People in small flats with hard floors want a cheap machine that keeps dust, crumbs and hair down between proper cleanings. They need a robot vacuum cleaner that an older person can lift with one hand, start with a single control and leave alone. It must sweep, suck and wipe in one pass. It should get under low sofas and between chair legs, reach dirt along skirting boards, and find its own way out when something blocks it. The dirt must come out from above without tools, and whatever wipes the floor must come off for washing.

The buyer is a maker of plastic components that wants a finished product of its own. Its tools take no more than three side slides each. Assembly is by hand, with no welding stations. It already stocks a USB charging lead with a 3.5 × 1.35 mm barrel plug, and the robot must use it.

The robot works indoors on dry, level floors. The works cost decides whether it reaches the shelf.

| Need | Target or limit |
|---|---|
| Yearly volume | 100,000 |
| Works cost | at most €15 |
| Body across, soft sweeping parts excluded | at most 280 mm |
| Height on the floor | at most 75 mm |
| Mass | at most 800 g |
| Supply and power while running | 3.7 V, 3 W |
| Run time | 90 minutes |
| Charging, from 5 V | at most 4 hours |
| Travel speed | at least 0.15 m/s |
| Sweeping reach beyond the body | at least 15 mm |
| Room for dirt | at least 250 ml |
| Time to turn away from an obstacle | at most 3 s |
| Pick-up | dust, hair, crumbs, dry sand |
| Battery safety | IEC 62133-2 |

---

**What the limits leave to work with**

At 800 g the robot weighs 7.8 N. With the weight near the middle of the wheelbase, the front wheels carry about 3.9 N. A 5 N press on a control above them brings that to 9 N, the load for the wheel support.

Three watts for 1.5 hours is 4.5 Wh, which is one 18650 cell. The fan needs most of it, so I give it about 2 W and leave 1 W for driving and sweeping.

**One motor to drive, steer and sweep**

The usual layout has a geared motor for each wheel, a bumper with switches, and a controller that steers. That means two gear trains and sensors, and the brushes still need a drive. At €15 I look for steering without them.

I put both driven wheels on one axle in a turret that swivels freely at x = 75 mm, ahead of the centre. A vertical main shaft runs down the swivel axis, and its pinion drives a crown gear on the axle. While the wheels roll, tyre scrub and collar friction hold the heading. When the body is blocked, one tyre slips and the other rolls the turret round until a direction is free. The price is a random path.

One full swivel takes 1 + (28/12) × (10.1/13) = 2.8 turns of the main shaft. I estimate that it needs 10 to 13 mN m, against 28 at stall. The motor then slows to about 100 turret turns a minute, or 0.6 s a turn.

**Gearing for speed and drag**

The drive motor is a flat brushed type, 24.4 mm across, giving 0.6 mN m at 7,000 rpm. Open floor should need 6.5 to 7.5 mN m at the main shaft, brushes included. Two stages of 12 to 32 teeth give 0.6 × 7.1 = 4.3 mN m before losses, which is too little. Three stages give 19 : 1 and, after losses, about 8 mN m at 370 rpm. The crown gear takes the axle to 158 rpm, so a 26 mm wheel travels at π × 0.026 × 158 / 60 = 0.215 m/s.

The main shaft is also the turret's kingpin, 3.5 mm thick in the upper bearing. Gears alternate between acetal and nylon along most of the train. The case is acetal, so steel shafts run in it without separate bearings.

**Sweeping toward the slot**

One side brush would clean only one wall. Two brushes, at x = 70 and y = ±66 mm, each sweep a 100 mm circle. Their tips reach √(70² + 66²) + 50 = 146 mm from the centre, 21 mm past the rim. The 32 mm strip that they leave in the middle falls within the 58 mm floor slot.

Both must sweep inward and back, so they turn opposite ways. A crossed belt would do this, but its strands rub. I use a pair of equal 20-tooth gears above the gearbox, each with a pulley and a plain rubber belt. The belts slip if a brush jams. A rubber lip behind the slot stops what the air misses, and a soft cloth wipes behind it.

**Dirt room above, blower below**

The blower can't stand ahead of the slot: only 27 mm lies between slot and turret well, and the scroll is over 62 mm across. It goes behind, at x = −40 mm, with the dust box above it.

The fan motor stands inside the hollow hub of the 54 mm impeller, overlapping it by 7.6 mm in height. Stacked end to end, they would raise the 66 mm deck to 73.6 mm and the button on it to 75.1 mm, just over the limit.

The box is shallow over the blower and deep over the slot. Its dirty side holds about 290 ml: 115 cm² × 2.4 cm, plus 28 cm² × 1.3 cm in the deep end, less riser and filter.

I estimate 2 to 2.8 L/s at about 200 Pa. Through a riser of 330 mm² that is 6 to 8.5 m/s, while sand falls at 4 to 6 m/s.

**A box that lifts straight out**

A rear drawer would drag its seals sideways each time. A box lowered from above loads them squarely, so two 3 mm foam gaskets squeezed to 2 mm are enough. The slot therefore lies under the lid, whose front edge is at x = 35 mm.

The gaskets push up with about 5 N. About the lid's hinge that is 5 × 53 / 146 = 1.8 N at the latch, which should let go at about 10 N under a finger. The box is clear polystyrene, so the user sees how full it is on lifting it out.

**Cell, board and leads**

The cell is bought with its protection board and thermistor, and lies behind a screwed door. The board stands on four posts of the gear cover, directly under the button. It carries the charger, controller, switch and a transistor for each motor. Two legs on the button land on the board before the switch runs out of stroke.

Four different keyed plugs bring in cell, charging socket, fan and drive. Forks on the floor of the base hold the three long leads. No lead is fixed to the shell or crosses a moving joint.

**How the pieces are made**

At 100,000 a year, moulds pay for all the plastic pieces. Base, shell, rings and lid are ABS with walls of about 2 mm, the impeller and wheels polypropylene. The base pulls straight, with every pocket open downward or upward. The lid needs the most side actions: one for its latch and two for its hinge arms. Shafts are cold-headed steel, knurled where gears press on. Gaskets, filter fleece and cloth are die-cut.

Motors, cell, belts, bristle tufts, dowels, screws, switch and connectors are bought.

**Assembly and service**

Idlers, scraper, blower and gearbox go into the open base, then spindles, belts, board and leads. The shell arrives with lid, box and rings fitted, and six screws from below close it. The cell, brushes and cloth come last. There are 35 screws and no welds.

The user lifts out the box, pulls off the brushes and peels off the cloth. One screw and an in-line plug free the cell.

**Check against the brief**

- **Body:** met, 250 mm.
- **Height:** met, about 68 mm at the button with the tyres stretched on.
- **Mass:** met on paper. My estimate is 625 g; wall volumes suggest nearer 700 g, to be weighed.
- **Lifting and starting:** one button starts it. Lifting with one hand has to be tried by older people; the rim has no grip, and needs one if it slips.
- **Supply and power:** met at rated load, 3.7 V × 0.8 A = 3 W. Missed at the worst drag, 3.7 × (0.55 + 0.25 × 9/8) = 3.1 W, until the scraper's lip is changed.
- **Run time:** met by calculation, to be timed. A cell of 1.2 Ah would give exactly 90 minutes at 0.8 A, with no reserve for ageing or extra drag. The cell is therefore an 18650 of 1.5 Ah, which gives 60 × 1.5 / 0.8 = 112 minutes when new and is down to 90 when it has aged to 80% of its capacity.
- **Charging:** to be tested. At 0.5 A a 1.2 Ah cell would take about 3 hours, so I expect 3 × 1.5 / 1.2 = 3.75 hours through the stocked lead.
- **Speed:** met by calculation at rated load, 0.215 m/s. At the worst drag with the cell down to 3.2 V it is about 0.16 m/s, too close to 0.15 to rest on an estimated drag, so that must be measured.
- **Reach:** met toward the front corners, 21 mm. Missed along a wall beside the robot: the tips stop at 66 + 50 = 116 mm, 9 mm inside the body's edge. The brushes must move outward by more than that.
- **Dirt room:** met, about 290 ml. Only some 130 ml lies below the riser's mouth, so grit piled higher can fall back when the fan stops. The riser needs a flap against that, which isn't in the model yet.
- **Turning away:** to be tested, since it rests on tyre grip. Calculated at 0.6 s a turn.
- **Pick-up:** to be tested. The slowest air only matches the fastest sand, so the riser must be narrowed and the flow worked out again.
- **Battery safety:** to be tested with the chosen cell.
- **Slides and welding:** met, three slides at most and no welds.
- **Volume:** the processes suit 100,000 a year.
- **Works cost:** not costed. The single drive, steering without sensors and the moulded gears serve it; 35 hand-driven screws, the 1.5 Ah cell and the drop sensors still to come work against it.

Two more weak spots remain. With the scraper's lip at its lowest, the main shaft may need 9 mN m against 8 rated, which heats the motor and shortens the run. The lip must be made shorter or thinner until 8 is enough. The robot also can't sense an edge, so open stairs must be closed off, and the need to leave it alone is missed there. Someone will forget, and the robot could fall on a person below: before release it must sense an edge and stop by itself, whichever way the turret pulls, and be tested at a stair. I have still to work out how many sensors that takes, where they see the floor past the bristles, how early they must see the edge for a stop from 0.215 m/s, and how their leads reach the board.

The model that follows has no drop sensors, and the works cost has still to be worked out with them.

design.py (build123d, millimetres) builds the pieces and their assembly, and ends with product, the parts list, where each made piece names the folder of its shop programs. Its other words: bodies: what moves as one, the first standing still; joins: how the copies of a body hold; joints: a tree, each at 0 in the pose drawn; after: joints that move first; holds_by: the pair that keeps a setting, or hand, or load; flexible: thin and springy; stops: copies that meet at the end of a range; couples: gears, screws, belts and cables; rolls: how it runs on the floor; cables: drawn only; order: each copy with the way it comes from, and how far; show: about six seconds of the product at work; along: threaded on before the wire is fixed; in_place: wound, tied or threaded where it sits; limbs: a latch, tab or flap that bends as part of its piece; yearly: how many are made in a year; spec: the ratings, loads, sizes and flows of such a product; turn: leaves its place by turning; drives: what moves each axis. Part 1 of 3:

FILE: design.py
"""Robot vacuum cleaner: one motor drives a swivelling wheel turret and two side brushes, a second one the blower. The front is +x."""

import functools
import math

from build123d import *


# ---- Moulding and fastening
WALL, RIB = 2, 1.2  # a rib under a face that shows is 0.6 of its wall
POCKET_WALL = 1.6
DRAFT = 1
DEEP_DRAFT = 0.6
PILOT_D, CLEAR_D, BOSS_D = 1.8, 2.5, 4.8  # for 2.2 thread-forming screws
SHAFT_D = 2
PRESS_FIT, JOURNAL_PLAY = 0.05, 0.12  # the gear train's bores are brought to size when their moulds are tried out
PRESS_D, SEAT_D, JOURNAL_D, RUN_D = SHAFT_D - PRESS_FIT, SHAFT_D + 0.05, SHAFT_D + JOURNAL_PLAY, SHAFT_D + 0.2
LEAD_IN, INSIDE_R, END_PLAY = 0.3, 0.7, 0.3

# ---- Outside
BODY_R = 125
UNDER_Z, SEAM_Z, GROOVE_Z, RIM_Z, DECK_Z, CROWN_Z = 7, 17, 60, 64, 64.7, 66
FLOOR_Z = UNDER_Z + WALL
BEVEL_R, BASE_R = 112.5, 123.8
RING_CHAMFER, RING_GAP, RING_END_BEVEL = 2, 13.4, (1.6, 0.8)
RING_TOP_R, RING_INSIDE_R = 124.55, 123.1
FRONT_LIP_R, REAR_LIP_R = 115.5, 118.5
SHELL_R, SHELL_CHAMFER, RIM_NOTCH = 122.8, 0.8, (19, 0.6)
DECK_R, DECK_TOP_R = 110, 107.5
LID_X, LID_HALF, LID_CORNER, LID_GAP, LID_THICK = 35, 77.5, 18, 1.2, 2
RECESS_HALF, RECESS_X, LIP_R = 12, (-117.3, -96.5), DECK_TOP_R - 0.2
RECESS_Z, LIP_Z = 49, 62.6
BUTTON_X, BUTTON_SIZE, BUTTON_TOP, BUTTON_BEVEL, BUTTON_RING_D = 72.5, (32, 16), 67.5, 1, 8
VENT_HALF, VENT_TOP = 44, 49.5
VENT_COUNT, VENT_Z, VENT_PITCH, VENT_HEIGHT = 6, 19.5, 5, 2.8
JACK_ANGLE, JACK_Z, JACK_HOLE_D = -69, 19, 4.8  # open to the ring's foot, so that its mould needs no slide
BRUSH_R, BRUSH_ANGLE = 50, -35
BRUSH_X, BRUSH_Y, TUFT_COUNT = 70, 66, 3

# ---- Shell fastenings, hinge and latch
SKIRT_Z, STRIP_HALF = 55, 14
PILLAR_R, PILLAR_ANGLES, PILLAR_Z, PILLAR_BORE = 107, (25, 90, 158, -158, -90, -25), 50, 7
RIB_ANGLES = (10, 60, 112, 135, -135, -112, -58, -10)
TAB_ANGLES, TAB_HALF, TAB_THICK, TAB_BARB, TAB_TIP_Z, CATCH_Z, CATCH_PLAY = (-77, -35, 35, 77), 5, 1.3, 1.1, 43.5, 47, 0.2
HINGE_X, HINGE_Y, HINGE_Z, HINGE_PIN_D, HINGE_PIN_HALF, LID_OPEN = 45, 71.8, 61, 4, 4.4, 93
ARM_R, ARM_WIDTH, SPOKE_X, ARM_WINDOW_Z = (16.5, 30), 3.6, (-1.2, 12), 63.2
FLANGE_THICK, FLANGE_END_X, FLANGE_Z, NECK_Z = 1.25, -74, 51.5, 60.6
TRAY_X, TRAY_HALF, TRAY_Z, TRAY_CORNER = (-76, 12), 78, 44, 4
HOLD_DOWN_Y, SHELL_GATE = 52, (7, 14)
CRADLE_Z, CRADLE_HALF, CRADLE_THICK, CRADLE_SCREW_Y, DECK_BOSS_D = 55, 4.7, 2.6, 7.6, 4.4
LATCH_X, LATCH_HALF, LATCH_THICK, LATCH_BARB, LATCH_PLAY, LATCH_RAMP, LATCH_BEND = -101.5, 10, 1.4, 1.55, 0.5, 33, 5
LATCH_SLOT_X, LATCH_SLOT_HALF, LATCH_LEAD_IN = (LATCH_X - LATCH_PLAY, LATCH_X + 4.2), LATCH_HALF + 0.7, (1, 1.2)
LATCH_RIB_X = -97  # clear of the box cover's thumb tab, wherever the box lies in its well
BUTTON_FOOT_Z, BUTTON_SEAT_Z, BUTTON_PLAY, BUTTON_TRAVEL = 61.2, 62.9, 0.5, 0.8
BUTTON_WALL, BUTTON_LEG_X, BUTTON_LEG_HALF = 1.3, BUTTON_SIZE[0] / 2 - 0.5, 2.5

# ---- Air path
SLOT_X, SLOT_HALF, SLOT_ARCH = (18, 28), 29, 2.5  # under the lid, so that the box lifts straight off it
NOZZLE_Z, NOZZLE_WALL, COLLAR_TAPER = 4, 2.8, 6
SCRAPER_X, SCRAPER_HALF, SCRAPER_THICK = (3, 14.5), 36, 1.5
SCRAPER_LIP, SCRAPER_EDGE_Z = 1, 0.6  # the lip at its root, and its edge before clamp and weight lower it to the floor
CLAMP_SCREWS, CLAMP_Z = [(7.8, y) for y in (-28, 0, 28)], 14.2
BOX_X, BOX_HALF, BOX_CORNERS, BOX_WALL, BOX_GAP = (-90, 32), 66, (22, 37), 1.3, 0.8
BOX_DEEP_Z, BOX_Z, BOX_TOP, BOX_STEP_X, RISER_Z = 22, 35, 60.5, 2, 46
GRIP_X, GRIP_R, GRIP_DEPTH, GRIP_BLEND = -36, 16, 5, 6
HOOK_SPAN, HOOK_HALF, HOOK_THICK, LUG_Y, LUG_Z = 48, 4, 1.2, BOX_HALF + 0.9, 49.5
GASKET_THICK, GASKET_SQUEEZE, GASKET_WIDTH = 3, 1, 3.2  # soft open-cell foam: about 5 N for both
COLLAR_Z = BOX_DEEP_Z - GASKET_THICK + GASKET_SQUEEZE
RISER_STEP = (COLLAR_Z - UNDER_Z) * math.tan(math.radians(COLLAR_TAPER))  # the riser is so much narrower than the slot, a side
FILTER_X, FILTER_HALF, FILTER_THICK, FILTER_WINDOWS, FILTER_RIM = -22, 40, 2, 4, 4
CLOTH_THICK, CLOTH_SQUEEZE = 2, 0.9
FILTER_HEIGHT = BOX_TOP - BOX_Z - BOX_WALL - 0.1
FAN_X, INLET_R, GRILLE_SPOKES, GRILLE_THICK = -40, 16, 8, 2.4
INLET_Z = BOX_Z - GASKET_THICK + GASKET_SQUEEZE
SCROLL_R, SCROLL_STEP, DUCT_ANGLE, DUCT_END = 31, 2.4, 18, -73
SCROLL_Z, SCROLL_TOP, SCROLL_WALL = 12, 27, 1.4
FAN_EARS = [(29.5, 29.5), (28, -28), (-26, -26), (-34, 34.5)]
FAN_MOTOR_Z = 22
IMPELLER_ROOF = FAN_MOTOR_Z + 4.2
IMPELLER_R, BLADE_R, SHROUD_R, BLADES, IMPELLER_Z, IMPELLER_WALL = 27, 18.5, 23, 14, (14.4, 26), 1.1
BLADE_SWEEP, BLADE_DRAFT = (14, 32), 0.8
SEAL_R, SEAL_Z, SEAL_GAP = (SHROUD_R + 0.2, SHROUD_R + 1.3), 27.6, 0.45

# ---- Drive
MOTOR_D, MOTOR_LENGTH, MOTOR_BOSS_D, MOTOR_SHAFT, MOTOR_HOLES = 24.4, 12.4, 6.4, 6.5, [(0, 8), (0, -8)]  # size 300 flat motor
MOTOR_PLATE = 1.9  # under the heads of its M2 x 4 screws
TURRET_X, WELL_D = 75, 40.8
MODULE, PINION_TEETH, WHEEL_TEETH, CROWN_TEETH, TWIN_TEETH, BACKLASH = 0.5, 12, 32, 28, 20, 0.12
STAGE_SPAN, STAGE_ANGLES = MODULE * (PINION_TEETH + WHEEL_TEETH) / 2, (-50, 25, 20)
TWIN_SPAN = MODULE * TWIN_TEETH
CASE_Z, CASE_TOP, CASE_WALL, CASE_R, CASE_NOSE_R = 28.5, 41.5, 1.6, 22.2, 15
COVER_TOP = CASE_TOP + CASE_WALL
CASE_SCREWS, CASE_EARS = [(-8, 13.5), (-8, -13.5), (17, 12.5)], [(x, side * y) for x, y in ((-19, 20), (18, 22.5)) for side in (1, -1)]
EAR_WIDTH, EAR_THICK, CASE_RIBS, CASE_RIB_Z = 9, 2, 8, CASE_Z - 1.6
GEAR_Z, PINION_FACE, WHEEL_FACE, GEAR_PIN_LENGTH = 30.8, 3.4, 2.5, 12
GEAR_RISE, PINION_HUB = PINION_FACE - 0.4, 0.25
CLUSTER_WEB, OUTPUT_WEB = 1.5, 1.7
GATE_R, GATE_WELL_D, GATE_WELL_DEPTH = 4.4, 2.4, 0.4  # spur gears and drive wheels are gated on the web, below their thrust faces
FIRST_PIN_Z, SECOND_PIN_Z = CASE_Z + 1.2, CASE_RIB_Z + 1
KINGPIN_D, GEAR_SEAT_D, THRUST_D, THRUST_Z = 3.5, 2.5, 7, 26.5
AXLE_Z, WHEEL_WIDTH, WHEEL_SEAT, HUB_D, WHEEL_Y, RIM_FLANGE, TYRE_STRETCH = 13, 5, 4.8, 21, 7.6, 0.75, 1
TURRET_HALF, TURRET_TOP, TURRET_WALL, TURRET_SCREWS = (16, 7.2), 24.4, 1.6, [(12.6, 0), (-12.6, 0)]
CAP_Z, CAP_TOP, CAP_R = 3, 8, 19.4
CAP_SEAT_Z = 6.8
TURRET_PINION_Z, SHELF_Z, SHELF_HALF, SHELF_REACH = 18.8, 15.9, 3.7, 2.3
CROWN_FACE, CROWN_DISC, AXLE_COLLAR = (6.8, 8), 5, 5.2
CROWN_BACK = TURRET_HALF[1] - TURRET_WALL - 0.2  # bears on the turret's wall, and so sets the mesh
TWIN_Z, BELT_Z, BELT_THICK = COVER_TOP + 0.5, 48, 1.2
TWIN_HEAD_Z, TWIN_HEAD = 37, (3.6, 1.1)
DRIVER_D, DRIVEN_D, GROOVE_HALF = 8, 20, 1.2
PULLEY_TOP, SHAFT_TOP = BELT_Z + 2.1, BELT_Z + 1  # each pulley is pressed on until its shaft meets the bottom of its bore
SPINDLE_D, SPINDLE_HEX, SPINDLE_HEAD_D, SPINDLE_HEAD, SLEEVE_Z = 4, 6, 6.9, 4.6, (15, 44.6)
SPINDLE_Z, COLLAR_D, COLLAR_LENGTH = SLEEVE_Z[0] - END_PLAY, 5, 1.6
SPINDLE_TURN = 30  # in its brush, whose lugs and fingers lie on the hexagon's flats
NEST_R, NEST_Z = 17, 16
BUSH_D, BUSH_LENGTH, BUSH_FLANGE_D, BUSH_FLANGE = 6.4, 3, 8.4, 1
BRUSH_HUB_R, BRUSH_HUB_Z, TUFT_D, TUFT_ROOT, TUFT_SLOPE = 13, (3.4, 11), 2.4, (7, 7.5), 15
IDLER_X, IDLER_Y, IDLER_D, IDLER_WIDTH, IDLER_PIN_LENGTH = -63, 68, 27, 11, 35

# ---- Cell, board and cloth
BAY_X, BAY_Y, BAY_TOP = (-41, 33), (-99, -71), 29.5
BAY_MID = sum(BAY_Y) / 2
DOOR_THICK, DOOR_SCREW, TONGUE_HALF = 1.6, (-46, BAY_MID), 5
CELL_D, CELL_LENGTH, CELL_AT = 18.4, 68, (-38, -81.5, 19.5)  # 18650, with its protection board on the minus end
CELL_PLAY, CELL_PAD_THICK = 0.75, 2.5
LEAD_HOLE, CELL_PLUG_AT, CELL_PLUG_HALF, WIRE_D = (26, -93.5), (-2, -95, UNDER_Z + DOOR_THICK), 10, 1.1
FORKS = {"cell": [(39, -22, 90), (39, -60, 90)], "charge": [(45, -36, 90), (45, -60, 90)], "fan": [(24, 42, 0), (-2.5, 24, 90)]}  # hold the leads: x, y, heading
FORK_HEIGHT, FORK_BEAD = 7, 0.15
BOARD_X, BOARD_SIZE, BOARD_THICK, BOARD_TOP = 68, (42, 47), 1.6, 55
BOARD_CORNER, BOARD_HOLE_D = 2, CLEAR_D
BOARD_HOLES = [(x, y) for x in (-12.5, 17.5) for y in (-10, 10)]
# JST side-entry headers: pitch, margin beside the outer poles, length, height, depth of the mouth
SERIES = {"XH": (2.5, 2.45, 11.5, 6.1, 5.4), "PH": (2, 1.95, 7.6, 4.8, 4.5), "ZH": (1.5, 2.25, 6, 3.7, 3)}
# No two are alike, so each plug fits only its own: series, poles, y of the mouth on the board's edge, heading
SOCKETS = {"cell": ("PH", 3, 0, 180), "charge": ("XH", 2, -18.3, 180), "fan": ("PH", 2, 18.5, 180), "drive": ("ZH", 2, 18.5, 0)}
PLUG_REACH = 2.3
PLUNGER_D, SWITCH_BODY, SWITCH_HEIGHT, SWITCH_STROKE = 3.5, 3.5, 8.5, 1.2
JACK_R, JACK_HALF, JACK_NOSE_D, JACK_NOSE = (109.2, 120.7), (3.5, 2.5), 4.4, 3.2  # barrel socket 3.5 x 1.35
PATCH_X, PATCH_Y, PATCH_SIZE, PATCH_THICK = -8, 51, (30, 25), 1.5
MOP_X, MOP_HALF, MOP_THICK, MOP_CORNER = (-54, 9), 68, 2, 10
MOP_KNEE_X, MOP_SLOPE, MOP_BEND_R, MOP_PRELOAD = -24, 10, 20, 8  # the last: degrees that the knee is set further than it sits


# ---- Sketches and features that the pieces share
def polar(r, angle, centre=(0, 0)):
    return centre[0] + r * math.cos(math.radians(angle)), centre[1] + r * math.sin(math.radians(angle))


def shifted(points, x, y=0):
    return [(px + x, py + y) for px, py in points]


def oblong(x0, x1, y0, y1, corner=0):
    with BuildSketch() as plan:
        with Locations(((x0 + x1) / 2, (y0 + y1) / 2)):
            RectangleRounded(abs(x1 - x0), abs(y1 - y0), corner) if corner else Rectangle(abs(x1 - x0), abs(y1 - y0))
    return plan.sketch


def discs(d, points=((0, 0),)):
    with BuildSketch() as plan:
        with Locations(*points):
            Circle(d / 2)
    return plan.sketch


def outline(points):
    with BuildSketch() as plan:
        Polygon(*points, align=None)
    return plan.sketch


def drafted(plan, z0, z1, lean=DRAFT):
    """A prism with the section plan at z0, which narrows toward z1 by lean degrees a side."""
    way = math.copysign(1, z1 - z0)
    prisms = [Solid.extrude(Pos(0, 0, z0) * face, (0, 0, z1 - z0)) for face in plan.faces()]
    if lean:
        prisms = [p.draft([f for f in p.faces() if abs(f.normal_at().Z) < 0.1], Plane((0, 0, z0), z_dir=(0, 0, way)), lean) for p in prisms]
    return prisms[0] if len(prisms) == 1 else Compound(prisms)


def pad(plan, z0, z1, lean=DRAFT, mode=Mode.ADD):
    add(drafted(plan, z0, z1, lean), mode=mode)


def pocket(plan, z0, z1, lean=DRAFT):
    pad(plan, z0, z1, lean, Mode.SUBTRACT)


def turned(profile, rounded=(), radius=INSIDE_R):
    """The solid of revolution about z of a profile of (r, z) points, rounded at the corners with the given numbers."""
    with BuildPart() as body:
        with BuildSketch(Plane.XZ) as section:
            Polygon(*profile, align=None)
            if rounded:
                fillet([section.vertices().sort_by_distance(profile[k])[0] for k in rounded], radius)
        revolve(axis=Axis.Z)
    return body.part


def across(plan, y0, y1):
    """A section drawn in x and z, extruded from y0 to y1."""
    with BuildPart() as body:
        extrude(Plane.XZ.offset(-y0) * plan, amount=y1 - y0, dir=(0, 1, 0))
    return body.part


def sideways(plan, y0, y1, lean=DEEP_DRAFT):
    """The room of a slide: a section drawn in x and z at y0, which widens toward y1."""
    return Rot(90, 0, 0) * drafted(plan, -y0, -y1, -lean)


def bore(d, z0, z1, points=((0, 0),), lead=LEAD_IN, lean=0):
    """Cored holes from their mouth at z0 to z1, with a lead-in; they narrow by lean degrees a side."""
    way, end = math.copysign(lead, z1 - z0), d / 2 - abs(z1 - z0) * math.tan(math.radians(lean))
    with Locations(*points):
        add(turned([(0, z0), (d / 2 + lead, z0), (d / 2, z0 + way), (end, z1), (0, z1)]), mode=Mode.SUBTRACT)


def screw_bosses(points, root, top, floor, d=BOSS_D, lean=DRAFT):
    pad(discs(d, points), top, root, -lean)
    bore(PILOT_D, top, floor, points, lean=DEEP_DRAFT)


def finger(profile, half, z0, z1):
    """A strip of a ring on the +x side, narrowing from z0 to z1: a snap tab or its catch."""
    with BuildPart() as strip:
        add(turned(profile))
        pad(oblong(BODY_R / 2, BODY_R + 5, -half, half), z0, z1, mode=Mode.INTERSECT)
    return strip.part


def gear_plan(teeth):
    """Involute teeth of 20 degrees; one points along +x."""
    pitch = MODULE * teeth / 2
    base, tip, root = pitch * math.cos(math.radians(20)), pitch + MODULE, pitch - 1.25 * MODULE
    involute = lambda r: math.tan(math.acos(base / r)) - math.acos(base / r)
    half = lambda r: math.degrees((math.pi * MODULE - BACKLASH) / (4 * pitch) + involute(pitch) - involute(r))
    with BuildLine() as tooth:
        for side in (-1, 1):
            Line(polar(root, side * half(base)), polar(base, side * half(base)))
            ThreePointArc(*[polar(r, side * half(r)) for r in (base, (base + tip) / 2, tip)])
        Line(polar(tip, -half(tip)), polar(tip, half(tip)))
        Line(polar(root, half(base)), polar(root, 360 / teeth - half(base)))
    with BuildSketch() as plan:
        make_face([edge.rotate(Axis.Z, 360 * k / teeth) for k in range(teeth) for edge in tooth.edges()])
    return plan.sketch


def two_circle_plan(r0, r1, span):
    """The outline round a circle at the origin and one at x = span."""
    touch = math.degrees(math.acos((r0 - r1) / span))
    with BuildSketch() as plan:
        with BuildLine():
            ThreePointArc(polar(r0, touch), (-r0, 0), polar(r0, -touch))
            Line(polar(r0, -touch), polar(r1, -touch, (span, 0)))
            ThreePointArc(polar(r1, -touch, (span, 0)), (span + r1, 0), polar(r1, touch, (span, 0)))
            Line(polar(r1, touch, (span, 0)), polar(r0, touch))
        make_face()
    return plan.sketch


def ear_plan(point, toward, width=7):
    """A round-ended lug from a screw toward the body that it belongs to."""
    with BuildSketch() as plan:
        SlotCenterPoint(((point[0] + toward[0]) / 2, (point[1] + toward[1]) / 2), point, width)
    return plan.sketch


def slot_plan(grow=0):
    """The suction slot, with its arched front edge."""
    rear, front = SLOT_X
    with BuildSketch() as plan:
        with BuildLine():
            Polyline((front - SLOT_ARCH, SLOT_HALF), (rear, SLOT_HALF), (rear, -SLOT_HALF), (front - SLOT_ARCH, -SLOT_HALF))
            ThreePointArc((front - SLOT_ARCH, -SLOT_HALF), (front, 0), (front - SLOT_ARCH, SLOT_HALF))
        make_face()
        fillet(plan.vertices(), 2)
        if grow:
            offset(amount=grow)
    return plan.sketch


def riser_plan(grow=0):
    return slot_plan(grow - RISER_STEP)


PILLARS = [polar(PILLAR_R, a) for a in PILLAR_ANGLES]
BRUSHES = [(BRUSH_X, -BRUSH_Y), (BRUSH_X, BRUSH_Y)]
IDLERS = [(IDLER_X, -IDLER_Y), (IDLER_X, IDLER_Y)]
HINGES = [(HINGE_X, -HINGE_Y), (HINGE_X, HINGE_Y)]
CRADLE_SCREWS = [(x, y + side * CRADLE_SCREW_Y) for x, y in HINGES for side in (-1, 1)]
SECOND_PIN = polar(STAGE_SPAN, STAGE_ANGLES[0])
FIRST_PIN = polar(STAGE_SPAN, STAGE_ANGLES[1], SECOND_PIN)
MOTOR_AT = polar(STAGE_SPAN, STAGE_ANGLES[2], FIRST_PIN)
TWIN_AT = (-TWIN_SPAN, 0)
BOARD_POSTS = shifted(BOARD_HOLES, BOARD_X - TURRET_X)
HOOK_XS = (GRIP_X - HOOK_SPAN / 2, GRIP_X + HOOK_SPAN / 2)
IDLER_Z = IDLER_D / 2
HOOD_HALF = IDLER_WIDTH / 2 + 0.9
CELL_RIBS = [CELL_AT[0] + CELL_LENGTH * share for share in (0.2, 0.8)]


# ---- Base
def idler_hood(grow):
    r = IDLER_Z + 1.3 + grow
    with BuildSketch() as arch:
        with BuildLine():
            top = ThreePointArc(polar(r, 2, (0, IDLER_Z)), (0, IDLER_Z + r), polar(r, 178, (0, IDLER_Z)))
            Polyline(top @ 1, (-r - 0.25, UNDER_Z), (r + 0.25, UNDER_Z), top @ 0)
        make_face()
    with BuildPart(mode=Mode.PRIVATE) as hood:
        add(across(arch.sketch, -IDLER_WIDTH, IDLER_WIDTH))
        pad(oblong(-IDLER_D, IDLER_D, -HOOD_HALF - grow, HOOD_HALF + grow), UNDER_Z, 2 * IDLER_D, mode=Mode.INTERSECT)
    return hood.part


def base_pockets(grow=0):
    """The rooms that open downward; grown by a wall, they are the domes and tubes on the base's inside."""
    with BuildPart() as rooms:
        pad(oblong(BAY_X[0] - grow, BAY_X[1] + grow, BAY_Y[0] - grow, BAY_Y[1] + grow, 3 + grow), UNDER_Z, BAY_TOP + grow)
        pad(ear_plan(DOOR_SCREW, (BAY_X[0] + 5, BAY_MID), 8 + 2 * grow), UNDER_Z, UNDER_Z + DOOR_THICK + grow)
        pad(discs(WELL_D + 2 * grow, [(TURRET_X, 0)]), UNDER_Z, CASE_Z)
        pad(discs(2 * (NEST_R + grow), BRUSHES), UNDER_Z, NEST_Z + grow, 6)
        pad(discs(PILLAR_BORE + 2 * grow, PILLARS), UNDER_Z, PILLAR_Z - POCKET_WALL + grow, DEEP_DRAFT)
        pad(slot_plan(1.6 * grow), UNDER_Z, COLLAR_Z, COLLAR_TAPER)
        with Locations(*IDLERS):
            add(idler_hood(grow))
    return rooms.part


def pin_slot():
    """The way of an idler's pin up through both walls of its hood."""
    with BuildSketch() as section:
        Polygon((-1.2, UNDER_Z), (1.2, UNDER_Z), (1.03, IDLER_Z), (-1.03, IDLER_Z), align=None)
        with Locations((0, IDLER_Z)):
            Circle(1.03)
    with BuildPart() as slot:
        add(across(section.sketch, -IDLER_WIDTH, IDLER_WIDTH))
        pad(oblong(-5, 5, -HOOD_HALF - POCKET_WALL, HOOD_HALF + POCKET_WALL), UNDER_Z, IDLER_D, mode=Mode.INTERSECT)
    return slot.part


def pin_clip():
    """Two spring fingers with barbs, and an end stop, for one end of an idler's pin."""
    end = IDLER_PIN_LENGTH / 2
    with BuildPart() as clip:
        for side in (-1, 1):
            pad(oblong(side * 1.05, side * 2.15, HOOD_HALF + 1, end - 0.9), IDLER_Z - 2.1, IDLER_Z + 0.8, 0)
            barb = [(1.1, IDLER_Z - 0.3), (0.65, IDLER_Z - 0.8), (0.65, IDLER_Z - 1.1), (1.1, IDLER_Z - 2.1)]
            add(across(outline([(side * x, z) for x, z in barb]), end - 2.9, end - 0.9))
        pad(oblong(-2.5, 2.5, end + 0.2, end + 1.6), FLOOR_Z - 1, IDLER_Z + 1.5)
    return clip.part


def clip_window():
    return oblong(-2.4, 2.4, HOOD_HALF + POCKET_WALL - 0.3, IDLER_PIN_LENGTH / 2 + 0.1)


def tongue_window():
    return oblong(BAY_X[1] - 1, BAY_X[1] + POCKET_WALL + 0.1, BAY_MID - TONGUE_HALF - 0.3, BAY_MID + TONGUE_HALF + 0.3)


def jack_cradle():
    rear, front = JACK_R
    half = JACK_HALF[0] + 0.1
    with BuildPart() as cradle:
        pad(oblong(rear - 1.5, front - 0.6, -half - 1.4, half + 1.4), UNDER_Z + 1, JACK_Z + 2, DEEP_DRAFT)
        pocket(oblong(rear - 0.2, BODY_R, -half - 0.1, half + 0.1), JACK_Z + 2, UNDER_Z + 1, DEEP_DRAFT)
        pad(oblong(rear - 1, front - 0.6, -0.7, 0.7), UNDER_Z + 1, JACK_Z - JACK_HALF[1], DEEP_DRAFT)
    return cradle.part


def lead_fork():
    """Two prongs; the wires are pushed down past their beads."""
    gap, top = WIRE_D / 2 + 0.1, FLOOR_Z + FORK_HEIGHT
    prong = [(gap, FLOOR_Z - 0.5), (gap + 1.5, FLOOR_Z - 0.5), (gap + 1.4, top), (gap + 0.3, top), (gap - FORK_BEAD, top - 1), (gap + 0.06, top - 1.8)]
    with BuildPart() as fork:
        add([Rot(0, 0, heading) * across(outline(prong), -3, 3) for heading in (90, -90)])
        pad(oblong(-2, 2, -3, 3), FLOOR_Z - 0.5, top, DEEP_DRAFT, Mode.INTERSECT)
    return fork.part


@functools.cache
def make_base():
    with BuildPart() as base:
        add(turned([(0, UNDER_Z), (BEVEL_R, UNDER_Z), (BASE_R, SEAM_Z - 1), (BASE_R, SEAM_Z), (BASE_R - 2.1, SEAM_Z), (BEVEL_R - 0.7, FLOOR_Z), (0, FLOOR_Z)], [5], WALL))
        add(base_pockets(POCKET_WALL))
        # Rim ribs centre the rings; gussets brace the pillars and the brush sleeves
        rim_rib = drafted(oblong(BEVEL_R + 2, RING_INSIDE_R - 0.1, -0.7, 0.7), UNDER_Z + 1, SEAM_Z + 4)
        rim_rib -= across(outline([(RING_INSIDE_R - 1.5, SEAM_Z + 4.1), (BODY_R, SEAM_Z + 4.1), (BODY_R, SEAM_Z)]), -1, 1)
        rim_rib -= across(outline([(BEVEL_R + 1.9, FLOOR_Z + 2), (BEVEL_R + 7, SEAM_Z + 4.1), (BEVEL_R + 1.9, SEAM_Z + 4.1)]), -1, 1)
        add([Rot(0, 0, a) * rim_rib for a in RIB_ANGLES])
        gusset = drafted(oblong(PILLAR_R, SHELL_R - WALL - 0.2, -0.8, 0.8), UNDER_Z + 1, SEAM_Z + 4, DEEP_DRAFT)
        add([Rot(0, 0, a) * gusset for a in PILLAR_ANGLES])
        add(Rot(0, 0, JACK_ANGLE) * jack_cradle())
        pad(slot_plan(NOZZLE_WALL) - slot_plan(), UNDER_Z, NOZZLE_Z)  # the nozzle's lip keeps the air close to the floor
        for x, y in CASE_EARS:
            pad(Pos(TURRET_X, 0) * Rot(0, 0, math.degrees(math.atan2(y, x))) * oblong(WELL_D / 2, math.hypot(x, y), -0.7, 0.7), FLOOR_Z - 0.5, CASE_Z - 3, DEEP_DRAFT)  # ties its boss to the well
        pad(discs(BUSH_D + 3, BRUSHES), SLEEVE_Z[1] - BUSH_FLANGE, NEST_Z, -DEEP_DRAFT)
        fin = across(outline([(4, NEST_Z + 1), (14, NEST_Z + 1), (4, SLEEVE_Z[1] - 6)]), -1, 1) & drafted(oblong(0, 20, -0.8, 0.8), NEST_Z, SLEEVE_Z[1], DEEP_DRAFT)
        add([Pos(*at) * Rot(0, 0, a) * fin for at in BRUSHES for a in (0, 90, 180, 270)])
        add(turned([(BEVEL_R, UNDER_Z), (BASE_R, SEAM_Z - 1), (BODY_R, SEAM_Z - 1), (BODY_R, UNDER_Z)]), mode=Mode.SUBTRACT)
        add(base_pockets(), mode=Mode.SUBTRACT)
        pocket(oblong(-RIM_NOTCH[0] / 2, RIM_NOTCH[0] / 2, -BODY_R, BODY_R) - discs(2 * SHELL_R), SEAM_Z, SEAM_Z - RIM_NOTCH[1], 0)  # under each gap between the rings
        # Seats for the brush bushes, which the spindle's collar and the pulley keep in
        for mouth, way in ((NEST_Z, 1), (SLEEVE_Z[1] - BUSH_FLANGE, -1)):
            bore(BUSH_D + 0.1, mouth, mouth + way * BUSH_LENGTH, BRUSHES)
            pocket(discs(BUSH_D - 0.5, BRUSHES), mouth, sum(SLEEVE_Z) / 2, DEEP_DRAFT)
        # Idler pins
        with Locations(*IDLERS):
            add(pin_slot(), mode=Mode.SUBTRACT)
        ends = [Pos(*at) * Rot(0, 0, a) for at in IDLERS for a in (0, 180)]
        add([end * drafted(clip_window(), UNDER_Z, IDLER_Z - 2.1) for end in ends], mode=Mode.SUBTRACT)
        add([end * pin_clip() for end in ends])
        # Battery bay: two saddles and two end stops, the lead's hole, the door's tongue and screw
        for x in CELL_RIBS:
            saddle = drafted(oblong(x - 0.7, x + 0.7, CELL_AT[1] - 9.6, BAY_Y[1]), BAY_TOP + 0.5, CELL_AT[2] + 4, DEEP_DRAFT)
            add(saddle - Solid.make_cylinder(CELL_D / 2 + 0.05, 4, Plane((x - 2, *CELL_AT[1:]), z_dir=(1, 0, 0))))
        for x0, x1 in ((BAY_X[0] - 0.5, CELL_AT[0] - CELL_PLAY), (CELL_AT[0] + CELL_LENGTH + CELL_PLAY, BAY_X[1] + 0.5)):
            pad(oblong(x0, x1, CELL_AT[1] - 0.7, CELL_AT[1] + 0.7), BAY_TOP + 0.5, CELL_AT[2] - 3, DEEP_DRAFT)
        pocket(oblong(LEAD_HOLE[0] - 5, LEAD_HOLE[0] + 5, LEAD_HOLE[1] - 4, LEAD_HOLE[1] + 4, 1), BAY_TOP - 0.1, BAY_TOP + WALL, 0)
        pocket(tongue_window(), UNDER_Z, FLOOR_Z + 1.9)
        pad(discs(BOSS_D, [DOOR_SCREW]), FLOOR_Z + 8.5, FLOOR_Z + 1, -DRAFT)
        bore(PILOT_D, UNDER_Z + DOOR_THICK, FLOOR_Z + 8.5, [DOOR_SCREW], lean=DEEP_DRAFT)
        # Scraper's slit, socket's seat, screw bosses
        pocket(oblong(SCRAPER_X[1] - SCRAPER_THICK - 0.2, SCRAPER_X[1] + 0.2, -SCRAPER_HALF - 0.3, SCRAPER_HALF + 0.3), UNDER_Z, FLOOR_Z, 0)
        jack_seat = oblong(JACK_R[1] - 1, RING_INSIDE_R, -JACK_HALF[0] - 0.2, JACK_HALF[0] + 0.2) + oblong(JACK_R[1], BODY_R, -JACK_HOLE_D / 2, JACK_HOLE_D / 2)
        add(Rot(0, 0, JACK_ANGLE) * drafted(jack_seat, SEAM_Z + 1, JACK_Z - JACK_HALF[1], 0), mode=Mode.SUBTRACT)
        screw_bosses(CLAMP_SCREWS, FLOOR_Z - 0.5, CLAMP_Z, FLOOR_Z - 0.4)
        screw_bosses(shifted(FAN_EARS, FAN_X), FLOOR_Z - 0.5, SCROLL_TOP - SCROLL_WALL, FLOOR_Z)
        screw_bosses(shifted(CASE_EARS, TURRET_X), FLOOR_Z - 0.5, CASE_Z, FLOOR_Z + 1)
        pocket(discs(3.3, PILLARS), PILLAR_Z - WALL, PILLAR_Z, 0)
        fork = lead_fork()
        add([Pos(x, y) * Rot(0, 0, heading) * fork for places in FORKS.values() for x, y, heading in places])
    return base.part


def make_battery_door():
    top = UNDER_Z + DOOR_THICK
    with BuildPart() as door:
        pad(oblong(BAY_X[0] + 0.3, BAY_X[1] - 0.3, BAY_Y[0] + 0.3, BAY_Y[1] - 0.3, 2.7), UNDER_Z, top, 0)
        pad(ear_plan(DOOR_SCREW, (BAY_X[0] + 5, BAY_MID), 7.4), UNDER_Z, top, 0)
        tongue = [(-1.6, UNDER_Z), (1.3, UNDER_Z), (1.3, FLOOR_Z + 0.05), (3.6, FLOOR_Z + 0.05), (4.2, FLOOR_Z + 0.5), (4.2, FLOOR_Z + 1.3), (-0.2, FLOOR_Z + 1.3), (-0.4, top), (-1.6, top)]
        add(across(outline(shifted(tongue, BAY_X[1])), BAY_MID - TONGUE_HALF, BAY_MID + TONGUE_HALF))
        pocket(discs(CLEAR_D, [DOOR_SCREW]), UNDER_Z, top, 0)
    return door.part


def make_cell_pad():
    with BuildPart() as cushion:
        pad(oblong(-25, 25, -5, 5, 1), 0, CELL_PAD_THICK, 0)
    return cushion.part


def make_scraper():
    """EPDM of 60 Shore A. Its thin lip skims the floor and gives way to it, so that it doesn't brake the drive."""
    rear, front = SCRAPER_X
    with BuildPart() as scraper:
        pad(oblong(rear, front, -SCRAPER_HALF, SCRAPER_HALF), FLOOR_Z, FLOOR_Z + SCRAPER_THICK, 0)
        pad(oblong(front - SCRAPER_LIP, front, -SCRAPER_HALF, SCRAPER_HALF), FLOOR_Z, SCRAPER_EDGE_Z, DEEP_DRAFT)
        pocket(discs(BOSS_D + 0.4, CLAMP_SCREWS), FLOOR_Z, FLOOR_Z + SCRAPER_THICK, 0)
    return scraper.part


def make_clamp_bar():
    rear, front = SCRAPER_X
    foot = FLOOR_Z + SCRAPER_THICK - 0.25  # squeezes the scraper's flange
    with BuildPart() as bar:
        pad(oblong(rear, front, -SCRAPER_HALF, SCRAPER_HALF, 3), foot, CLAMP_Z + 1.5)
        pocket(oblong(rear + 1.5, front - 1.5, -SCRAPER_HALF + 1.5, SCRAPER_HALF - 1.5, 1.5), foot, CLAMP_Z)
        pocket(discs(CLEAR_D, CLAMP_SCREWS), CLAMP_Z, CLAMP_Z + 1.5, 0)
    return bar.part


def make_idler_wheel():
    half, r = IDLER_WIDTH / 2, IDLER_D / 2
    with BuildPart() as wheel:
        with BuildSketch(Plane.XZ):
            with BuildLine():
                side = [(r - 1.3, half), (r - 2.6, half), (r - 2.8, 0.8), (2.7, 0.8), (2.5, half + 0.5), (RUN_D / 2 + LEAD_IN, half + 0.5), (RUN_D / 2, half + 0.2)]
                Polyline(*side, *[(x, -z) for x, z in reversed(side)])
                ThreePointArc((r - 1.3, -half), (r, 0), (r - 1.3, half))
            make_face()
        revolve(axis=Axis.Z)
    return wheel.part


def mop_ramp():
    """The length of the straight between the cloth's knee and its heel."""
    drop, slope = UNDER_Z - 2 * PATCH_THICK - MOP_THICK, math.radians(MOP_SLOPE)
    return (drop - (2 * MOP_BEND_R + MOP_THICK) * (1 - math.cos(slope))) / math.sin(slope)


def make_mop_cloth():
    """Microfibre on a heat-set polyester backing of 0.3. Its front hangs clear of the floor on the patches; its tail is a soft leaf spring,
    which the floor lifts by 3 mm: it wipes with about 0.7 N, and a millimetre more or less takes no weight to speak of off the wheels."""
    rear, front = MOP_X
    top, outer = UNDER_Z - 2 * PATCH_THICK, MOP_BEND_R + MOP_THICK
    knee = (MOP_KNEE_X, top - outer)
    heel = polar(outer + MOP_BEND_R, 90 + MOP_SLOPE, polar(mop_ramp(), 180 + MOP_SLOPE, knee))
    with BuildSketch() as section:
        with BuildLine():
            ends = []
            for r, other in ((outer, MOP_BEND_R), (MOP_BEND_R, outer)):
                down, level = CenterArc(knee, r, 90, MOP_SLOPE), CenterArc(heel, other, 270, MOP_SLOPE)
                ends.append([Line(down @ 0, (front, knee[1] + r)) @ 1, Line(level @ 0, (rear, heel[1] - other)) @ 1])
                Line(down @ 1, level @ 1)
            for end in zip(*ends):
                Line(*end)
        make_face()
    with BuildPart() as cloth:
        add(across(section.sketch, -MOP_HALF, MOP_HALF))
        pad(oblong(*MOP_X, -MOP_HALF, MOP_HALF, MOP_CORNER), -1, UNDER_Z, 0, Mode.INTERSECT)
    return cloth.part


# ---- Upper shell, rings, lid and button
def deck(inset=0):
    """The domed deck with its chamfered edge, standing on the groove's floor."""
    edge = [(DECK_R - 0.7, DECK_Z - 1.1), (DECK_TOP_R, DECK_Z)] if not inset else [(DECK_R - 0.6 - inset, DECK_Z - inset)]
    with BuildPart() as dome:
        with BuildSketch(Plane.XZ) as section:
            with BuildLine():
                Polyline((0, CROWN_Z - inset), (0, GROOVE_Z - inset), (DECK_R - inset, GROOVE_Z - inset), *edge)
                TangentArc((0, CROWN_Z - inset), edge[-1], tangent=(1, 0))
            make_face()
            if inset:
                fillet(section.vertices().sort_by_distance(edge[-1])[0], INSIDE_R)
        revolve(axis=Axis.Z)
    return dome.part


def lid_plan(grow=0):
    return oblong(-2 * BODY_R, LID_X + grow, -LID_HALF - grow, LID_HALF + grow, LID_CORNER + grow)


def box_plan(grow=0):
    with BuildSketch() as plan:
        add(oblong(BOX_X[0] - grow, BOX_X[1] + grow, -BOX_HALF - grow, BOX_HALF + grow))
        for end, corner in zip((0, -1), BOX_CORNERS):
            fillet(plan.vertices().group_by(Axis.X)[end], corner + grow)
    return plan.sketch


def waisted_plan(grow=0):
    """The box's outline with a dent for finger and thumb in each side."""
    with BuildSketch() as plan:
        add(box_plan(grow))
        add(discs(2 * (GRIP_R - grow), [(GRIP_X, side * (BOX_HALF - GRIP_DEPTH + GRIP_R)) for side in (-1, 1)]), mode=Mode.SUBTRACT)
        fillet(plan.vertices().filter_by_position(Axis.X, GRIP_X - GRIP_R, GRIP_X + GRIP_R), GRIP_BLEND + grow)
    return plan.sketch


def tub(plan, grow=0):
    """The form of the dust box and its well: deep at the front over the slot, shallow at the rear over the blower."""
    with BuildPart() as form:
        pad(plan(grow), BOX_TOP, BOX_DEEP_Z - grow)
        pocket(oblong(-BODY_R, BOX_STEP_X - grow, -BODY_R, BODY_R), BOX_Z - grow, UNDER_Z, -DRAFT)
        fillet(form.edges().filter_by(lambda edge: edge.center().X < BOX_STEP_X - grow - 1 and abs(edge.center().Z - BOX_Z + grow) < 0.01), 3 + grow)
    return form.part


def drum(inset=0):
    r, top = SHELL_R - inset - (GROOVE_Z - inset - SEAM_Z) * math.tan(math.radians(DEEP_DRAFT)), GROOVE_Z - inset
    edge = [(r, top)] if inset else [(r, top - SHELL_CHAMFER), (r - SHELL_CHAMFER, top)]
    return turned([(0, SEAM_Z), (SHELL_R - inset, SEAM_Z), *edge, (0, top)], [2] if inset else [])


def recess_plan(grow=0):
    """The finger recess behind the lid, with its round outer end."""
    outer, inner = RECESS_X
    with BuildSketch() as plan:
        add(discs(2 * (RECESS_HALF + grow), [(outer + RECESS_HALF, 0)]) & oblong(-BODY_R, outer + RECESS_HALF, -BODY_R, BODY_R))
        add(oblong(outer + RECESS_HALF, inner + grow, -RECESS_HALF - grow, RECESS_HALF + grow))
    return plan.sketch


@functools.cache
def shell_form(inset=0):
    """The upper shell as a solid; inset by a wall, the room inside it."""
    thin = inset * 0.7  # the well and the recesses have thinner walls
    with BuildPart() as form:
        add(deck(inset))
        pocket(lid_plan(LID_GAP + inset), GROOVE_Z - inset, CROWN_Z + 1, -DRAFT)
        add(drum(inset))
        add(tub(box_plan, BOX_GAP + thin), mode=Mode.SUBTRACT)
        pocket(oblong(TRAY_X[0] - thin, TRAY_X[1] + thin, -TRAY_HALF - thin, TRAY_HALF + thin, TRAY_CORNER + thin), GROOVE_Z, TRAY_Z - thin)  # for fingers and the lid's flanges
        pocket(recess_plan(thin), GROOVE_Z, RECESS_Z - inset, 2)
    return form.part


def ring_lips():
    """Each ring's inner wall at its foot, and the heading of its middle."""
    return (FRONT_LIP_R - 1, 0), (REAR_LIP_R - 1, 180)


def vent_slots():
    with BuildPart() as slots:
        with BuildSketch(Plane.YZ.offset(-BODY_R)):
            with Locations((0, VENT_Z + VENT_HEIGHT / 2 + (VENT_COUNT - 1) * VENT_PITCH / 2)):
                with GridLocations(VENT_HALF - 0.5, VENT_PITCH, 2, VENT_COUNT):
                    SlotOverall(VENT_HALF - 2.5, VENT_HEIGHT)
        extrude(amount=14)
        add(drum(WALL), mode=Mode.SUBTRACT)
    return slots.part


def latch_mouth():
    """The top of the latch's slot. The blade's tip comes down on the lid's arc, behind its place, and a ramp leads it in."""
    (rear, front), (wide, deep) = LATCH_SLOT_X, LATCH_LEAD_IN
    section = outline([(rear, RECESS_Z - deep), (front, RECESS_Z - deep), (front, RECESS_Z), (rear - wide, RECESS_Z)])
    return across(section, -LATCH_SLOT_HALF, LATCH_SLOT_HALF)

@functools.cache
def make_upper_shell():
    inside = GROOVE_Z - WALL
    with BuildPart() as shell:
        add(shell_form())
        # Below its skirt the wall goes on only as the two strips, the vent panel and a post behind the socket
        with BuildPart(mode=Mode.PRIVATE) as openings:
            add(turned([(SHELL_R - 3.5, SEAM_Z), (BODY_R, SEAM_Z), (BODY_R, SKIRT_Z), (SHELL_R - 3.5, SKIRT_Z)]))
            for heading, half in ((90, STRIP_HALF), (-90, STRIP_HALF), (180, VENT_HALF + 5), (JACK_ANGLE, 7)):
                pocket(Rot(0, 0, heading) * oblong(BEVEL_R - 5, BODY_R + 5, -half, half), SKIRT_Z, SEAM_Z)
        add(shell_form(WALL), mode=Mode.SUBTRACT)
        add(openings.part, mode=Mode.SUBTRACT)
        for y in (-VENT_HALF / 2, VENT_HALF / 2):
            pad(oblong(-SHELL_R + 3.2, -SHELL_R + 7, y - 0.95, y + 0.95), inside + 0.5, SEAM_Z + 1, DEEP_DRAFT)  # backs the slats
        add(vent_slots(), mode=Mode.SUBTRACT)
        # The socket's notch, and the rib that holds it down
        notch = drafted(oblong(JACK_R[1] - 1, BODY_R, -JACK_NOSE_D / 2 - 0.3, JACK_NOSE_D / 2 + 0.3), SEAM_Z, JACK_Z + JACK_HALF[1])
        add(Rot(0, 0, JACK_ANGLE) * notch, mode=Mode.SUBTRACT)
        pad(Rot(0, 0, JACK_ANGLE) * oblong(JACK_R[1] - 5, SHELL_R - 1.2, -0.9, 0.9), inside + 0.5, JACK_Z + JACK_HALF[1] + 0.25, 0.55)
        # Slots and catches for the rings' tabs
        for r, middle in ring_lips():
            catch = finger([(r - 1.8, inside + 0.5), (r - 0.2, inside + 0.5), (r - 0.32, CATCH_Z), (r - 1.65, CATCH_Z)], TAB_HALF + 1, GROOVE_Z, CATCH_Z)
            slot = finger([(r - 0.2, inside), (r + 2.4, inside), (r + 2.4, GROOVE_Z), (r - 0.2, GROOVE_Z)], TAB_HALF + 0.3, GROOVE_Z, inside)
            add([Rot(0, 0, middle + a) * catch for a in TAB_ANGLES])
            add([Rot(0, 0, middle + a) * slot for a in TAB_ANGLES], mode=Mode.SUBTRACT)
        # Bosses for the six 2.9 screws from below
        under_deck = [at for at in PILLARS if abs(at[1]) > LID_HALF or at[0] > LID_X]
        pad(discs(5.8, PILLARS), PILLAR_Z, inside + 0.5, -DEEP_DRAFT)
        add(drafted(discs(5.8, under_deck), PILLAR_Z, CROWN_Z, -DEEP_DRAFT) & deck(WALL - 0.5))
        bore(2.4, PILLAR_Z, inside + 0.3, PILLARS, lean=DEEP_DRAFT)
        pocket(discs(2.2, under_deck), inside, DECK_Z - WALL + 0.3)
        # Openings in the well for the blower's inlet and the slot's collar, and the latch's slot
        pocket(discs(2 * INLET_R + 14, [(FAN_X, 0)]), BOX_Z - 4, BOX_Z, 0)
        pocket(oblong(SLOT_X[0] - 4, BOX_X[1] - 0.4, -SLOT_HALF - 4, SLOT_HALF + 4, 3), BOX_DEEP_Z - 3, BOX_DEEP_Z - 0.5, 0)
        pad(discs(4.6, [SHELL_GATE]), BOX_DEEP_Z - 2, SEAM_Z, 5)  # takes the sprue
        pocket(oblong(*LATCH_SLOT_X, -LATCH_SLOT_HALF, LATCH_SLOT_HALF), RECESS_Z - WALL, RECESS_Z, 0)
        add(latch_mouth(), mode=Mode.SUBTRACT)
        # Hinges: a slot for each arm and a window for its pins, between two ribs that carry the stop and the cradle
        for x, y in HINGES:
            pocket(oblong(TRAY_X[1] - TRAY_CORNER - 1, LID_X, y - ARM_WIDTH / 2 - 0.8, y + ARM_WIDTH / 2 + 0.8), TRAY_Z - WALL, GROOVE_Z)
            pocket(oblong(x - ARM_R[0] - 8, x - 5, y - CRADLE_HALF - 0.2, y + CRADLE_HALF + 0.2), inside - 0.2, ARM_WINDOW_Z)
            for side in (-1, 1):
                rib = oblong(0, DECK_R, y + side * (CRADLE_HALF + 0.1), y + side * (CRADLE_HALF + 0.1 + RIB))
                pad((rib & discs(2 * DECK_R - 3)) - lid_plan(LID_GAP + 1), DECK_Z - 1, CRADLE_Z, DEEP_DRAFT)
            pad(oblong(x - RIB / 2, x + RIB / 2, y - CRADLE_HALF - 0.5, y + CRADLE_HALF + 0.5), DECK_Z - 1, HINGE_Z + HINGE_PIN_D / 2, 0)  # the gaskets press the pins up against this
        screw_bosses(CRADLE_SCREWS, DECK_Z - 0.7, CRADLE_Z, DECK_Z - 1, DECK_BOSS_D, DEEP_DRAFT)
        # The button's opening
        pad(button_plan(1.8), DECK_Z - 0.7, BUTTON_SEAT_Z, 0)
        pocket(button_plan(0.3), BUTTON_SEAT_Z, CROWN_Z, DEEP_DRAFT)
    return shell.part


def ring_side():
    """All that lies on a ring's side of its two end faces."""
    return drafted(oblong(RING_GAP / 2, 2 * BODY_R, -2 * BODY_R, 2 * BODY_R), SEAM_Z, RIM_Z + 1, DEEP_DRAFT)


def ring_tab(r):
    hook = [(r - TAB_BARB, CATCH_Z - 0.6), (r - TAB_BARB, CATCH_Z - CATCH_PLAY), (r - 0.14, CATCH_Z - CATCH_PLAY)]
    return finger([(r, GROOVE_Z), (r + TAB_THICK, GROOVE_Z), (r + TAB_THICK - 0.2, TAB_TIP_Z), (r + 0.1, TAB_TIP_Z), *hook], TAB_HALF, GROOVE_Z, TAB_TIP_Z)


def half_ring(lip_r, end_chamfer):
    """A half ring on the +x side: skirt, chamfered lip, inner wall and four snap tabs."""
    shoulder, foot = RIM_Z - RING_CHAMFER, lip_r - 1
    hollow = [(foot + 1.9, GROOVE_Z), (foot + 2.5, shoulder), (RING_INSIDE_R - 0.45, shoulder), (RING_INSIDE_R - 0.42, GROOVE_Z)]
    with BuildPart() as ring:
        add(turned([(RING_INSIDE_R, SEAM_Z), (BODY_R, SEAM_Z), (RING_TOP_R, shoulder), (RING_TOP_R - RING_CHAMFER, RIM_Z), (lip_r, RIM_Z), (foot, GROOVE_Z), hollow[-1]]))
        add(turned(hollow, [1, 2]) & drafted(oblong(RING_GAP / 2 + end_chamfer + 2, 2 * BODY_R, -2 * BODY_R, 2 * BODY_R), GROOVE_Z, RIM_Z), mode=Mode.SUBTRACT)
        add(ring_side(), mode=Mode.INTERSECT)
        add(across(outline([(RING_GAP / 2, GROOVE_Z + 1), (RING_GAP / 2 + end_chamfer, RIM_Z), (RING_GAP / 2, RIM_Z)]), -BODY_R, BODY_R), mode=Mode.SUBTRACT)
        add([Rot(0, 0, a) * ring_tab(foot) for a in TAB_ANGLES])
    return ring.part


def make_front_ring():
    with BuildPart() as ring:
        add(half_ring(FRONT_LIP_R, 5))
        with BuildSketch(Plane.YZ.rotated((0, 0, JACK_ANGLE)).offset(SHELL_R - 2)):
            with Locations((0, JACK_Z)):
                Circle(JACK_HOLE_D / 2)
                Rectangle(JACK_HOLE_D, JACK_HOLE_D, align=(Align.CENTER, Align.MAX))
        extrude(amount=6, mode=Mode.SUBTRACT)
    return ring.part


def make_rear_ring():
    with BuildPart() as ring:
        add(half_ring(REAR_LIP_R, 3))
        (along, deep), x, y = RING_END_BEVEL, RING_GAP / 2, math.sqrt(BODY_R ** 2 - (RING_GAP / 2) ** 2)
        lean = math.tan(math.radians(DEEP_DRAFT))
        for side in (-1, 1):
            bevel = outline([(x - along, side * (y - 2 * deep)), (x + 2 * along, side * (y + deep)), (x - along, side * (y + deep))])
            extrude(Pos(0, 0, SEAM_Z) * bevel, amount=RIM_Z, dir=(lean, -side * lean, 1), mode=Mode.SUBTRACT)
        with BuildSketch(Plane.YZ.offset(BEVEL_R)) as window:
            Polygon((-VENT_HALF - 0.6, SEAM_Z - 1), (VENT_HALF + 0.6, SEAM_Z - 1), (VENT_HALF, VENT_TOP), (-VENT_HALF, VENT_TOP), align=None)
            fillet(window.vertices().group_by(Axis.Y)[-1], 4)
        extrude(amount=15, mode=Mode.SUBTRACT)
    return ring.part


def arm_width():
    """The slab that a hinge arm lies in, drafted below its pins."""
    slab = oblong(HINGE_X - ARM_R[1] - 3, HINGE_X + SPOKE_X[1] + 3, -ARM_WIDTH / 2, ARM_WIDTH / 2)
    return drafted(slab, HINGE_Z, HINGE_Z - ARM_R[1] - 1, DEEP_DRAFT) + drafted(slab, HINGE_Z, DECK_Z - 0.5, 0)


def hinge_arm():
    """A goose neck that goes under the deck, to its two pivot pins."""
    axis, (inner, outer), (back, front), top = (HINGE_X, HINGE_Z), ARM_R, SPOKE_X, DECK_Z - 0.5
    corner = polar(inner, -90 - math.degrees(math.asin((0.2 - back) / inner)))
    with BuildSketch() as neck:
        with BuildLine():
            sweep_out = CenterArc((0, 0), outer, 180, 105)
            Polyline(sweep_out @ 1, (front - 0.05, -inner - 2.5), (front, -inner), (front - 2, -4.5), (HINGE_PIN_D / 2, 0), (0.8, 1.6), (back + 0.05, 1.5), (back, 0), corner)
            ThreePointArc(corner, polar(inner, 220), (-inner, 0))
            Polyline((-inner, 0), (-inner, top - HINGE_Z), (-outer, top - HINGE_Z), (-outer, 0))
        make_face()
        fillet(neck.vertices().sort_by_distance(corner)[0], 1)
    with BuildPart(mode=Mode.PRIVATE) as arm:
        add(across(Pos(*axis) * neck.sketch, -ARM_WIDTH, ARM_WIDTH) & arm_width())
        add(across(discs(HINGE_PIN_D, [axis]), -HINGE_PIN_HALF, HINGE_PIN_HALF) - arm_width())
    return arm.part


def lid_flange(side):
    """A thin web along the lid's side, which runs into the inner face of an arm."""
    joint, top, inner = HINGE_X - ARM_R[1] + 6, DECK_Z - 0.5, HINGE_Y - ARM_WIDTH / 2
    section = outline([(FLANGE_END_X, top), (FLANGE_END_X + 0.5, GROOVE_Z - 2.5), (0, FLANGE_Z), (joint, FLANGE_Z - 4), (joint, top)])
    slab = oblong(-DECK_R, HINGE_X, side * inner, side * (inner + FLANGE_THICK))
    return across(section, -BODY_R, BODY_R) & (drafted(slab, HINGE_Z, FLANGE_Z - 5, DEEP_DRAFT) + drafted(slab, HINGE_Z, top, 0))


def arm_relief(side):
    """Thins an arm to its flange where it meets the lid's skin, which would sink over it."""
    window = oblong(HINGE_X - ARM_R[1] - 1, LID_X + 1, NECK_Z, DECK_Z - 1.25)
    return sideways(window, side * (HINGE_Y - ARM_WIDTH / 2 + FLANGE_THICK), side * (LID_HALF + 20))


def lid_form():
    with BuildPart() as form:
        add(deck())
        pad(lid_plan(), GROOVE_Z, CROWN_Z + 1, DEEP_DRAFT, Mode.INTERSECT)
    return form.part


def lid_latch():
    """A spring blade whose barb has a ramp both ways: about 10 N under the lip lift the lid."""
    catch, root, ramp = RECESS_Z - WALL, DECK_Z - 1, math.tan(math.radians(LATCH_RAMP))
    tip = catch - (LATCH_BARB - LATCH_PLAY) * ramp
    blade = [(LATCH_THICK, root), (0, root), (0.1, catch + (LATCH_PLAY + 0.1) * ramp), (-LATCH_BARB, tip), (-LATCH_BARB, tip - 0.4), (0.2, catch - 4.5), (LATCH_THICK - 0.25, catch - 4.5)]
    return across(outline(shifted(blade, LATCH_X)), -LATCH_HALF, LATCH_HALF) & drafted(oblong(-DECK_R, 0, -LATCH_HALF, LATCH_HALF), root, catch - 5, DEEP_DRAFT)


def finger_notch():
    return oblong(-BODY_R, LATCH_X - 3, -RECESS_HALF, RECESS_HALF)


@functools.cache
def make_lid():
    with BuildPart() as lid:
        add(lid_form())
        add(deck(LID_THICK), mode=Mode.SUBTRACT)
        pad(oblong(-DECK_R + 1.5, LATCH_X + 1, -RECESS_HALF, RECESS_HALF), DECK_Z - 1.2, LIP_Z, 0)
        pocket(finger_notch(), GROOVE_Z, LIP_Z)  # leaves a lip for the finger
        pocket(finger_notch() - discs(2 * LIP_R), CROWN_Z, LIP_Z - 0.1)
        # Two ribs beside the flanges hold the box's walls down on its gaskets; a third stiffens the lid at the latch
        pad(box_plan(-0.3) - box_plan(-0.3 - RIB) - oblong(-BODY_R, BODY_R, -HOLD_DOWN_Y, HOLD_DOWN_Y), DECK_Z - 0.5, BOX_TOP + BOX_WALL, 0)
        pad(oblong(LATCH_RIB_X, LATCH_RIB_X + RIB, -DECK_R, DECK_R) & discs(2 * DECK_R - 2), DECK_Z - 1.2, GROOVE_Z + 0.3, 0)
        for side in (-1, 1):
            for y, end in ((HINGE_Y - (ARM_WIDTH - FLANGE_THICK) / 2, FLANGE_END_X + 2), (LID_HALF - RIB, FLANGE_END_X + 30)):
                pad(oblong(-DECK_R, end, side * y - RIB / 2, side * y + RIB / 2) & discs(2 * DECK_R - 2), DECK_Z - 1, GROOVE_Z + 0.3, DEEP_DRAFT)  # ties flange and edge to the rim
            add(lid_flange(side))
        add(lid_latch())
        # Each arm's throat is filled out to the lid's rounded corner
        throat = arm_width() & across(discs(2 * ARM_R[0] + 4, [(HINGE_X, HINGE_Z)]), -ARM_WIDTH, ARM_WIDTH)
        for _, y in HINGES:
            add(Pos(0, y, 0) * hinge_arm())
            add(drafted(lid_plan(0.3), HINGE_Z - ARM_R[0], DECK_Z - 0.5, DEEP_DRAFT) & Pos(0, y, 0) * throat)
        add([arm_relief(side) for side in (-1, 1)], mode=Mode.SUBTRACT)
    return lid.part


def make_hinge_cradle():
    """Two pin seats, a screw beside each, and a bridge in front of the arm."""
    gap, foot, r = ARM_WIDTH / 2 + 0.3, CRADLE_Z - CRADLE_THICK, HINGE_PIN_D / 2 + 0.12
    front, arm_room = SPOKE_X[1] + 3.6, oblong(-10, SPOKE_X[1] + 0.6, -gap, gap, 1.2)
    with BuildSketch() as seat:
        with Locations((0, HINGE_Z - 0.1)):
            Circle(r)
            Rectangle(2 * r, 4, align=(Align.CENTER, Align.MIN))
    with BuildPart() as cradle:
        pad(oblong(-5.5, front, -CRADLE_SCREW_Y - 3.4, CRADLE_SCREW_Y + 3.4, 3) - arm_room, foot, CRADLE_Z, 0)
        pad(oblong(-4.6, front, -CRADLE_HALF, CRADLE_HALF, 1) - arm_room, CRADLE_Z, HINGE_Z + 1.5, DEEP_DRAFT)
        add(across(seat.sketch, -CRADLE_HALF, CRADLE_HALF), mode=Mode.SUBTRACT)
        pocket(discs(CLEAR_D, [(0, -CRADLE_SCREW_Y), (0, CRADLE_SCREW_Y)]), foot, CRADLE_Z, 0)
    return cradle.part


def button_plan(grow=0, x=BUTTON_X):
    with BuildSketch() as plan:
        with Locations((x, 0)):
            SlotOverall(BUTTON_SIZE[0] + 2 * grow, BUTTON_SIZE[1] + 2 * grow)
    return plan.sketch


def make_button():
    """It rests on the switch's plunger, and its flange only keeps it in. Two legs land on the board before the switch runs out of stroke."""
    foot, flange_top, plunger_top, ceiling = BUTTON_FOOT_Z, BUTTON_SEAT_Z - BUTTON_PLAY, BOARD_TOP + SWITCH_HEIGHT, BUTTON_TOP - 1.5
    with BuildPart() as button:
        pad(button_plan(0, 0), flange_top, BUTTON_TOP, 2)
        chamfer(button.edges().group_by(Axis.Z)[-1], BUTTON_BEVEL)
        pocket(discs(BUTTON_RING_D + 0.6) - discs(BUTTON_RING_D - 1), BUTTON_TOP, BUTTON_TOP - 0.3, 20)
        pad(button_plan(1.5, 0), foot, flange_top, 0)
        pocket(button_plan(-BUTTON_WALL, 0), foot, ceiling, 2)
        fillet(button.edges(Select.LAST).group_by(Axis.Z)[-1], INSIDE_R)
        pad((button_plan(0.3, 0) - button_plan(-BUTTON_WALL, 0)) & oblong(-BODY_R, BODY_R, -BUTTON_LEG_HALF, BUTTON_LEG_HALF), foot, BOARD_TOP + BUTTON_TRAVEL)
        pad(discs(PLUNGER_D + 2.9), ceiling + 0.4, plunger_top - 1.8)
        bore(PLUNGER_D + 0.6, plunger_top - 1.8, ceiling, lead=0.2, lean=DRAFT)
        pad(oblong(-PLUNGER_D / 2 - 0.6, PLUNGER_D / 2 + 0.6, -0.55, 0.55), ceiling + 0.4, plunger_top, 0)
    return button.part
